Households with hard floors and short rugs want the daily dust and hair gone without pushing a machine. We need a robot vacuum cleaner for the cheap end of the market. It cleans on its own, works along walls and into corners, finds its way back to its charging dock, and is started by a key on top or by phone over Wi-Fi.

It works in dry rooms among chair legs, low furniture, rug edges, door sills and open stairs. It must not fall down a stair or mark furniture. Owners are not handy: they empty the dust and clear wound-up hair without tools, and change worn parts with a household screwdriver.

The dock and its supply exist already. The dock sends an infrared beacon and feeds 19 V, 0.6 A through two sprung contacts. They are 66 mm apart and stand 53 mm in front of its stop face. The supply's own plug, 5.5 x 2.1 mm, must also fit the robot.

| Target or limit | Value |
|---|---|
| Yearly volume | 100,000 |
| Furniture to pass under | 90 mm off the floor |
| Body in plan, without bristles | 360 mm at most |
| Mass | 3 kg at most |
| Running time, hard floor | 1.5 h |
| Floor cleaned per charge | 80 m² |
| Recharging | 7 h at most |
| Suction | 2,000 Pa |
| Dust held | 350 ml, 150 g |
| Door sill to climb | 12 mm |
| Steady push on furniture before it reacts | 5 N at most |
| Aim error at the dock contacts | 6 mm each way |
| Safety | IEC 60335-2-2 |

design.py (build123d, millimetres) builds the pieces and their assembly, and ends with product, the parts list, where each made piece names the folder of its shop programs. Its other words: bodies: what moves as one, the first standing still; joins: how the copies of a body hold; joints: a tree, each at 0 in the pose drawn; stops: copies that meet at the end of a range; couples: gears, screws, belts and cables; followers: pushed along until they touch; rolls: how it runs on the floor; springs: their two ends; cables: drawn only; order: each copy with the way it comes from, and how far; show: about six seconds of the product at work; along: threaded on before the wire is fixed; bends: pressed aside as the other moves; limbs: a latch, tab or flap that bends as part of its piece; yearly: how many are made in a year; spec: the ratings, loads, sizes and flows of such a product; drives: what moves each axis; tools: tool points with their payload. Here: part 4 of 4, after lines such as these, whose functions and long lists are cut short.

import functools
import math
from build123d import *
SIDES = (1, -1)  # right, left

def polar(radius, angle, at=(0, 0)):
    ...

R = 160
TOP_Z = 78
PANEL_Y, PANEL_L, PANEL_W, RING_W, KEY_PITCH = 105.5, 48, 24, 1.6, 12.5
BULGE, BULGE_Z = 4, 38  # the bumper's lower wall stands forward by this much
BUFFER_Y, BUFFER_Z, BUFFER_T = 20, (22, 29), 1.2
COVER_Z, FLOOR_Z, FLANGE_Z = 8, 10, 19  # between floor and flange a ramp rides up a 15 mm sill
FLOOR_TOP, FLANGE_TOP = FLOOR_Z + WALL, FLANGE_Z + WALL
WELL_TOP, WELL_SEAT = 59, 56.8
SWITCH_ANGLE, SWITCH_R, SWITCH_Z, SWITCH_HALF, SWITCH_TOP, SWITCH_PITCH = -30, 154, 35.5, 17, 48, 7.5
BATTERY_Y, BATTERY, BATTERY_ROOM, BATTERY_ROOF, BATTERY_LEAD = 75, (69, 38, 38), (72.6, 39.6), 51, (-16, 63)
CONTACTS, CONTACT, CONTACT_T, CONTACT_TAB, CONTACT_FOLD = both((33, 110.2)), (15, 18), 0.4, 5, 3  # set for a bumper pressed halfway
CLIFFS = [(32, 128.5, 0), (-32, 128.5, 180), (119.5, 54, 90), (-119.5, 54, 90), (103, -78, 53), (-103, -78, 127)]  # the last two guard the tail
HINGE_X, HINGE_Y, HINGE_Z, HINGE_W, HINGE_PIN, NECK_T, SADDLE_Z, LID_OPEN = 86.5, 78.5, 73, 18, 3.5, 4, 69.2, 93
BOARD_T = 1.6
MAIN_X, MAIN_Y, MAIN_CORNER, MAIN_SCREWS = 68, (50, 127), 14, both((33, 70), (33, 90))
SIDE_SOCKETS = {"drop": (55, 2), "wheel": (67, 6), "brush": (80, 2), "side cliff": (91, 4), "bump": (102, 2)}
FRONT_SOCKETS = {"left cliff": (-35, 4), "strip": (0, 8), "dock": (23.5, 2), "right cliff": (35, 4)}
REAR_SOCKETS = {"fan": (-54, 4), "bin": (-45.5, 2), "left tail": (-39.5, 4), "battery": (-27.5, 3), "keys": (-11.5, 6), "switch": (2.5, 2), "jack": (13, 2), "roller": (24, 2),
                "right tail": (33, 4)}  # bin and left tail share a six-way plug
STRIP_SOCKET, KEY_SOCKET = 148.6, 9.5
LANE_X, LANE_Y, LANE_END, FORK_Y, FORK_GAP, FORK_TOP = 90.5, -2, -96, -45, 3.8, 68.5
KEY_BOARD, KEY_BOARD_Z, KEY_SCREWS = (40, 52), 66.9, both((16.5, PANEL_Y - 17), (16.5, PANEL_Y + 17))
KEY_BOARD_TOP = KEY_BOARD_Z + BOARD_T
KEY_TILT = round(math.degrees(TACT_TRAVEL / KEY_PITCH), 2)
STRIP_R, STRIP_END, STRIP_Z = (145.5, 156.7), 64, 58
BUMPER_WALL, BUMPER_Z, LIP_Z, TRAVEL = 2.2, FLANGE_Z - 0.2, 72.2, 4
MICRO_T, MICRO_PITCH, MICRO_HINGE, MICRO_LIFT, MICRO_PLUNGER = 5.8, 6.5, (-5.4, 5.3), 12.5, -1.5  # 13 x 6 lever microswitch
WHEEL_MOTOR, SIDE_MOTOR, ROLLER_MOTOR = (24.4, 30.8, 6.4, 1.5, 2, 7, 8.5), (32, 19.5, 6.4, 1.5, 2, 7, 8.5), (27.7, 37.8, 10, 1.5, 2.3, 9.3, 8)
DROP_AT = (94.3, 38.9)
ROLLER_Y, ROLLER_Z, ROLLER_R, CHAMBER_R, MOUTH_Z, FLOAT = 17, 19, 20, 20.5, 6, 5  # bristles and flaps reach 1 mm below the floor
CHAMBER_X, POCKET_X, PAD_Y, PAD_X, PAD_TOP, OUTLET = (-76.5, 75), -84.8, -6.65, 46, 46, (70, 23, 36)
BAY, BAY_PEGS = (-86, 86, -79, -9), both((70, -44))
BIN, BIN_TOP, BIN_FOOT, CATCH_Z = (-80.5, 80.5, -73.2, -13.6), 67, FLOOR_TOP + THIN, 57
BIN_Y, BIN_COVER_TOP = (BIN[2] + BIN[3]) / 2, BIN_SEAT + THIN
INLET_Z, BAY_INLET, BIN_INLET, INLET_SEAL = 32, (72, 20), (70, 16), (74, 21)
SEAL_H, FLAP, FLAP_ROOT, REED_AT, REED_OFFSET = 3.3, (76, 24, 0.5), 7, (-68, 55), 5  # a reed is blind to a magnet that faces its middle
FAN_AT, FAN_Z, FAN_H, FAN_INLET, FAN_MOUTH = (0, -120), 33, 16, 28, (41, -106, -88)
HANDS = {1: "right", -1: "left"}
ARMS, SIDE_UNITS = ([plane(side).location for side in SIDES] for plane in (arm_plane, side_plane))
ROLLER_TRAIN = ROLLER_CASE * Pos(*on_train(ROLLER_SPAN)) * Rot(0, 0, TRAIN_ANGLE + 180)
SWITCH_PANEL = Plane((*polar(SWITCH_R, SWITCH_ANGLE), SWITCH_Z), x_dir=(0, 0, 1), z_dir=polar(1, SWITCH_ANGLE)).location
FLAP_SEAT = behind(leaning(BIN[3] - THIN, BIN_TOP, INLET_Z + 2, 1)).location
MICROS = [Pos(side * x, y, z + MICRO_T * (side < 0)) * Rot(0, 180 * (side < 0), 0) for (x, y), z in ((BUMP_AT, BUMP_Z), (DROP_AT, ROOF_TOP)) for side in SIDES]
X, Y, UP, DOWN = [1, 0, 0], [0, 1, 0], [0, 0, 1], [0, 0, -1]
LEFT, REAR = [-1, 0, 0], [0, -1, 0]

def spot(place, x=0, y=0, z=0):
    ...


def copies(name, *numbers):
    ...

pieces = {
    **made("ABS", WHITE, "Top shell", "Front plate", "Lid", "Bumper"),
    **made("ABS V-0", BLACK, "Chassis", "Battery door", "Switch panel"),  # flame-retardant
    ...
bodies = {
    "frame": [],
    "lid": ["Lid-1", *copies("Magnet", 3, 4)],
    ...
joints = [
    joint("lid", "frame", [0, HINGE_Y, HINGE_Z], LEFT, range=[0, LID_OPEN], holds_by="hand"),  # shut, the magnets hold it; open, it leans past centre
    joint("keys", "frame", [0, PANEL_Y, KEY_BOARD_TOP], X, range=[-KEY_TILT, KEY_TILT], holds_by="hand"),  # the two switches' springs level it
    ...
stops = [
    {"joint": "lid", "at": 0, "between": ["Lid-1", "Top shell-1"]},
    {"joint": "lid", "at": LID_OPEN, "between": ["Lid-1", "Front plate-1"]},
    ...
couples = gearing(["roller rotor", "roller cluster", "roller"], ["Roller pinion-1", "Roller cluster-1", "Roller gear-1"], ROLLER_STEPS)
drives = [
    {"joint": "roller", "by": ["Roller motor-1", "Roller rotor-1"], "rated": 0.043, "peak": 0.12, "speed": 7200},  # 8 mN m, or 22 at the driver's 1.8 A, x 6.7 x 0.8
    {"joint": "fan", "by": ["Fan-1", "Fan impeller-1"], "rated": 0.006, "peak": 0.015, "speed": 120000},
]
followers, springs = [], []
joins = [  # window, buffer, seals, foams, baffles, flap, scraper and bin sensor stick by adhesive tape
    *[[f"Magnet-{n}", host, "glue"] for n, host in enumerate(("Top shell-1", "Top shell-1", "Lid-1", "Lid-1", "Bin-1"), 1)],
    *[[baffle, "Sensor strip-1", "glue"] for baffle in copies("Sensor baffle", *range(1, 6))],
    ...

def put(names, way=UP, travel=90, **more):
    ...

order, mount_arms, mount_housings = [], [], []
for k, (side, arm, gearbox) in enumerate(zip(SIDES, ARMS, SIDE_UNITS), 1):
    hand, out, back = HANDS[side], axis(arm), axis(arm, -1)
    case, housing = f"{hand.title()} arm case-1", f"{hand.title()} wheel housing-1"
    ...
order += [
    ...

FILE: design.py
    put("Bottom cover-1", DOWN, 20), put(copies("Cover screw", *range(1, 9)), DOWN, 20),
    put("Battery pad-1", DOWN, 60), put("Battery-1", DOWN, 60), put("Battery door-1", DOWN, 20), put(copies("Door screw", 1, 2), DOWN, 20),
    put("@right brush", DOWN, 15), put("@left brush", DOWN, 15), put(copies("Brush screw", 1, 2), DOWN, 15),
]


def ways_of(points):
    return [(b - a).normalized() for a, b in zip(points, points[1:])]


def wire(colour, points, ends_on, d):
    """Runs from the frame, round its corners in bends of four diameters, to a part on the body named."""
    ways = ways_of(points)
    through = [(points[0], ways[0])]
    for corner, before, after in zip(points[1:], ways, ways[1:]):
        reach = 4 * d * math.tan(math.radians(before.get_angle(after)) / 2)
        through += [(corner - before * reach, before), (corner + after * reach, after)]
    held = [["frame", list(at), list(way)] for at, way in (through if ends_on == "frame" else through[:-2])]
    return {"d": d, "finish": f"{colour} plastic", "through": [*held, [ends_on, list(points[-1]), list(ways[-1])]]}


def harness(cores, *corners, tails=(), ends_on="frame", d=1):
    """Wires side by side. With tails, each leaves the bundle at the last corner for a terminal of its own."""
    points = [Vector(corner) for corner in (*corners, *(tails[0][:1] if tails else ()))]
    ways, wires = ways_of(points), []
    for k, colour in zip(range(cores), ("red", "black", "yellow", "white", "blue", "green", "orange", "grey")):
        aside = Plane((0, 0, 0), z_dir=ways[0]).from_local_coords(polar(0.52 * d / math.sin(math.pi / cores), 360 * k / cores))
        own = [points[0] + aside]
        for corner, before, after in zip(points[1:], ways, ways[1:]):
            aside -= before * aside.dot(before + after) / before.dot(before + after)
            own.append(corner + aside)
            aside -= after * aside.dot(after)
        wires.append(wire(colour, own + ([Vector(at) for at in tails[k]] if tails else [points[-1] + aside]), ends_on, d))
    return wires


PLUG_Z, LOOP, SIDE_LOOP = WELL_TOP + BOARD_T + 2.4, 7.5, 5.5


def from_side(side, name, *corners, out=SIDE_LOOP):
    y, cores = SIDE_SOCKETS[name]
    return [cores, *((side * x, y, z) for x, y, z in ((MAIN_X, y, PLUG_Z), (MAIN_X + out, y, PLUG_Z), *corners))]


def from_front(name):
    x, cores = FRONT_SOCKETS[name]
    return [cores, *((x, y, PLUG_Z) for y in (MAIN_Y[1], MAIN_Y[1] + LOOP))]

def from_rear(name, to):
    x, cores = REAR_SOCKETS[name]
    return [cores, *((x, y, PLUG_Z) for y in (MAIN_Y[0], to))]


def terminals(place, motor):
    return [spot(place, 0, side * (motor[0] / 2 - 4), -motor[1] - 2.4) for side in SIDES]


def onto_micro(place, *heights):
    """Tails onto a microswitch's common and middle terminal, straight down from a height if one is given."""
    return [[(x, y, level) for level in (*heights, z + 0.6)] for x, y, z in (spot(place, along, -3.8, MICRO_T / 2) for along in (-5.08, 0))]


# Supply, all on the main board:
#   pack 14.4 V, 5.2 A at most, through 10 A plugs, the 6 A main switch and a 6.3 A fuse; all peaks at once take 5.1 A
#   dock plates and jack, 19 V 0.6 A, through diodes and a stand-alone charger (0.5 A, 16.8 V, trickle for a flat pack, thermistor) into the pack
#   3.3 V, 0.6 A, stepped down from the pack or the 19 V, whichever is there, for controller, gyroscope, radio and sensors
# Loads, each with its driver or input and its socket; the 12 V motors are pulsed down to their voltage:
#   wheel motors 0.25 A, limited to 0.6 A: an H-bridge each, with the Hall encoder on the same lead; "wheel"
#   side brush motors 0.1 A, 0.4 A stalled: a low-side switch each, with a shunt that reports a jam and a resettable fuse; "brush"
#   roller motor 0.6 A, limited to 1.8 A: an H-bridge with shunt, on a 3 A plug; "roller"
#   fan 1.1 A: its own driver, with speed and tacho lines; "fan"
#   cliff sensors, sensor strip: analogue and pulse inputs; "side cliff", "left cliff", "right cliff", "left tail", "right tail", "strip"
#   bumper and wheel-drop switches, bin sensor, keys: pulled-up inputs; "bump", "drop", "bin", "keys"
#   the main switch cuts every drive; "switch"
KEY_LEAD_Z = KEY_BOARD_TOP + 1.5
TAB_Y, TAB_Z = CONTACTS[0][1] + CONTACT[1] / 2 - CONTACT_FOLD / 2, FLOOR_TOP + CONTACT_T + 0.5
cables = [
    *harness(*from_rear("battery", 25), (BATTERY_LEAD[0], 25, 55.2), (*BATTERY_LEAD, 55.2), (*BATTERY_LEAD, FLOOR_Z + BATTERY[2] - 0.5), d=1.6),  # its loop lets the pack out to be unplugged
    *harness(*from_rear("keys", 38), (REAR_SOCKETS["keys"][0], 12, KEY_LEAD_Z - 1), (-66, 12, KEY_LEAD_Z - 1), (-66, 26, KEY_LEAD_Z), (KEY_SOCKET, 26, KEY_LEAD_Z),
             (KEY_SOCKET, PANEL_Y - KEY_BOARD[1] / 2, KEY_LEAD_Z), d=0.7),  # 230 mm long: it is plugged with the top held 200 mm up
    *harness(*from_rear("fan", 20), (-LANE_X, LANE_Y, PLUG_Z), (-LANE_X, LANE_END, PLUG_Z), (-50, LANE_END, PLUG_Z), (-30, FAN_AT[1], 62), (-13.5, FAN_AT[1], 62)),
    *harness(*from_rear("bin", 16), (-LANE_X, LANE_Y - 3, 59), (-LANE_X, BAY[2] - 2, REED_AT[1]), (REED_AT[0] - 7, BAY[2] - 2, REED_AT[1])),
    *harness(*from_rear("left tail", 11), (-LANE_X, LANE_Y - 3, 55.6), (-LANE_X, -52, 53), *((*CLIFFS[5][:2], z) for z in (44, FLOOR_TOP + 10))),
    *harness(*from_rear("right tail", 42), (29, 30, 67), (29, 5, 67), (LANE_X, 5, 66.7), (LANE_X, -60, 66.7), *((*CLIFFS[4][:2], z) for z in (52, FLOOR_TOP + 10))),
    *harness(*from_rear("roller", 32), tails=[[(x - 12, y, z), (x, y, z)] for x, y, z in terminals(ROLLER_TRAIN, ROLLER_MOTOR)], ends_on="roller unit", d=1.3),
    *harness(*from_rear("switch", LANE_Y), (LANE_X, LANE_Y, PLUG_Z), (LANE_X, -54, PLUG_Z), tails=[[spot(SWITCH_PANEL, x, SWITCH_PITCH, z) for z in (-30, -16.5)] for x in (0, 5)], d=1.6),
    *harness(*from_rear("jack", LANE_Y + 3), (LANE_X, LANE_Y + 3, 59), (LANE_X, -51, 58), *(spot(SWITCH_PANEL, 0, -SWITCH_PITCH, z) for z in (-26, -13))),
    *harness(*from_front("strip"), (0, MAIN_Y[1] + LOOP, 54), (0, 102, 54), (-12, 102, 54), (-12, 132, 54), (-12, 132, 45), (-12, 104, 45), (0, 104, 45),
             (0, STRIP_SOCKET, 45), (0, STRIP_SOCKET, STRIP_Z - 4.3), ends_on="bumper", d=0.7),  # 180 mm long, folded over the caster: it is plugged with the bumper 150 mm out
    *harness(*from_front("dock"), (FRONT_SOCKETS["dock"][0], MAIN_Y[1] + LOOP, 48), tails=[[(side * 26, TAB_Y, 38), (side * 26, TAB_Y, TAB_Z), (side * CONTACTS[0][0], TAB_Y, TAB_Z)] for side in SIDES]),
]
for k, side in enumerate(SIDES):
    hand, (x, y, _), socket = HANDS[side], CLIFFS[k], spot(ARMS[k], 0, -side * 10.8, -WHEEL_MOTOR[1] - 3.8)
    cables += [
        *harness(*from_side(side, "drop", (MAIN_X + 21, DROP_AT[1] - 3.8, PLUG_Z), out=21), tails=onto_micro(MICROS[k + 2])),
        *harness(*from_side(side, "wheel", (MAIN_X + SIDE_LOOP, 62, 49), (side * socket[0], socket[1], 49)), socket, ends_on=f"{hand} arm"),
        *harness(*from_side(side, "brush", (MAIN_X + SIDE_LOOP, 92, 56)), tails=[[at] for at in terminals(SIDE_UNITS[k], SIDE_MOTOR)]),
        *harness(*from_side(side, "side cliff", (108, 68, 60), *((*CLIFFS[2][:2], z) for z in (52, FLOOR_TOP + 10)), out=32)),
        *harness(*from_side(side, "bump", (104, 86, 53), out=26), tails=onto_micro(MICROS[k], 46)),
        *harness(*from_front(f"{hand} cliff"), (x, y, 38), (x, y, FLOOR_TOP + 10)),
    ]


def cleaning(distance):
    """Wheels, brushes, roller and fan after so many millimetres of work."""
    return {"roll": distance, "right brush": 3.6 * distance, "left brush": 3.6 * distance, "roller": 6 * distance, "fan": 12 * distance, "flap": 60}


product = {
    "name": "Robot vacuum cleaner",
    "yearly": 100000,
    "pieces": pieces,
    "bodies": bodies,
    "joins": joins,
    "joints": joints,
    "stops": stops,
    "couples": couples,
    "followers": followers,
    "springs": springs,
    "bends": [["Inlet seal-1", "Roller housing-1"], ["Inlet seal-2", "Bin-1"], ["Outlet seal-1", "Filter frame-1"]],  # each lip is laid over by 0.55 of its 3.3 mm
    "limbs": [{"name": "flap", "of": "Inlet flap-1", "box": [[-FLAP[0], -FLAP[1], -1], [FLAP[0], FLAP_ROOT, 2]], "at": spot(FLAP_SEAT, 0, FLAP_ROOT, FLAP[2] / 2), "axis": LEFT, "range": [0, 60]}],
    "drives": drives,
    "cables": cables,
    "tools": [{"on": "Bin-1", "at": [0, BIN_Y, BIN_FOOT + 20], "payload_kg": 0.15}],  # a full bin
    "rolls": {"along": Y, "wheels": [["right wheel", "Tyre-1"], ["left wheel", "Tyre-2"], ["caster roller", "Caster roller-1"]]},
    "order": order,
    "show": [
        {"move": {"keys": KEY_TILT}, "seconds": 0.3},
        {"move": {"keys": 0}, "light": True, "seconds": 0.2},
        {"move": cleaning(300), "seconds": 2, "steady": True},
        {"move": {"bumper": -TRAVEL, "roller unit": FLOAT}, "seconds": 0.3},
        {"move": {**cleaning(400), "roll": 200, "bumper": 0, "roller unit": 0, "caster": 180}, "seconds": 1},
        {"move": {"lid": LID_OPEN, "flap": 0}, "seconds": 1},
        {"move": {"handle": 90}, "seconds": 0.5},
        {"move": {"bin": 70}, "seconds": 1},
    ],
    "spec": {
        "size": [2 * R, 2 * R + BULGE + BUFFER_T, TOP_Z],
        "grams": 2600,
        "volts": 14.4, "watts": 24, "run_hours": 1.5,  # the mean on a hard floor; 34 W with every drive at its rating
        "flows": [{"of": "air", "bar": 0.02, "in": [0, PAD_Y + 1, INLET_Z], "out": [FAN_MOUTH[0] - 3, sum(FAN_MOUTH[1:]) / 2, FAN_Z + FAN_H / 2], "open": {"flap": 60}, "bore": 10}],  # suction, not pressure
    },
}
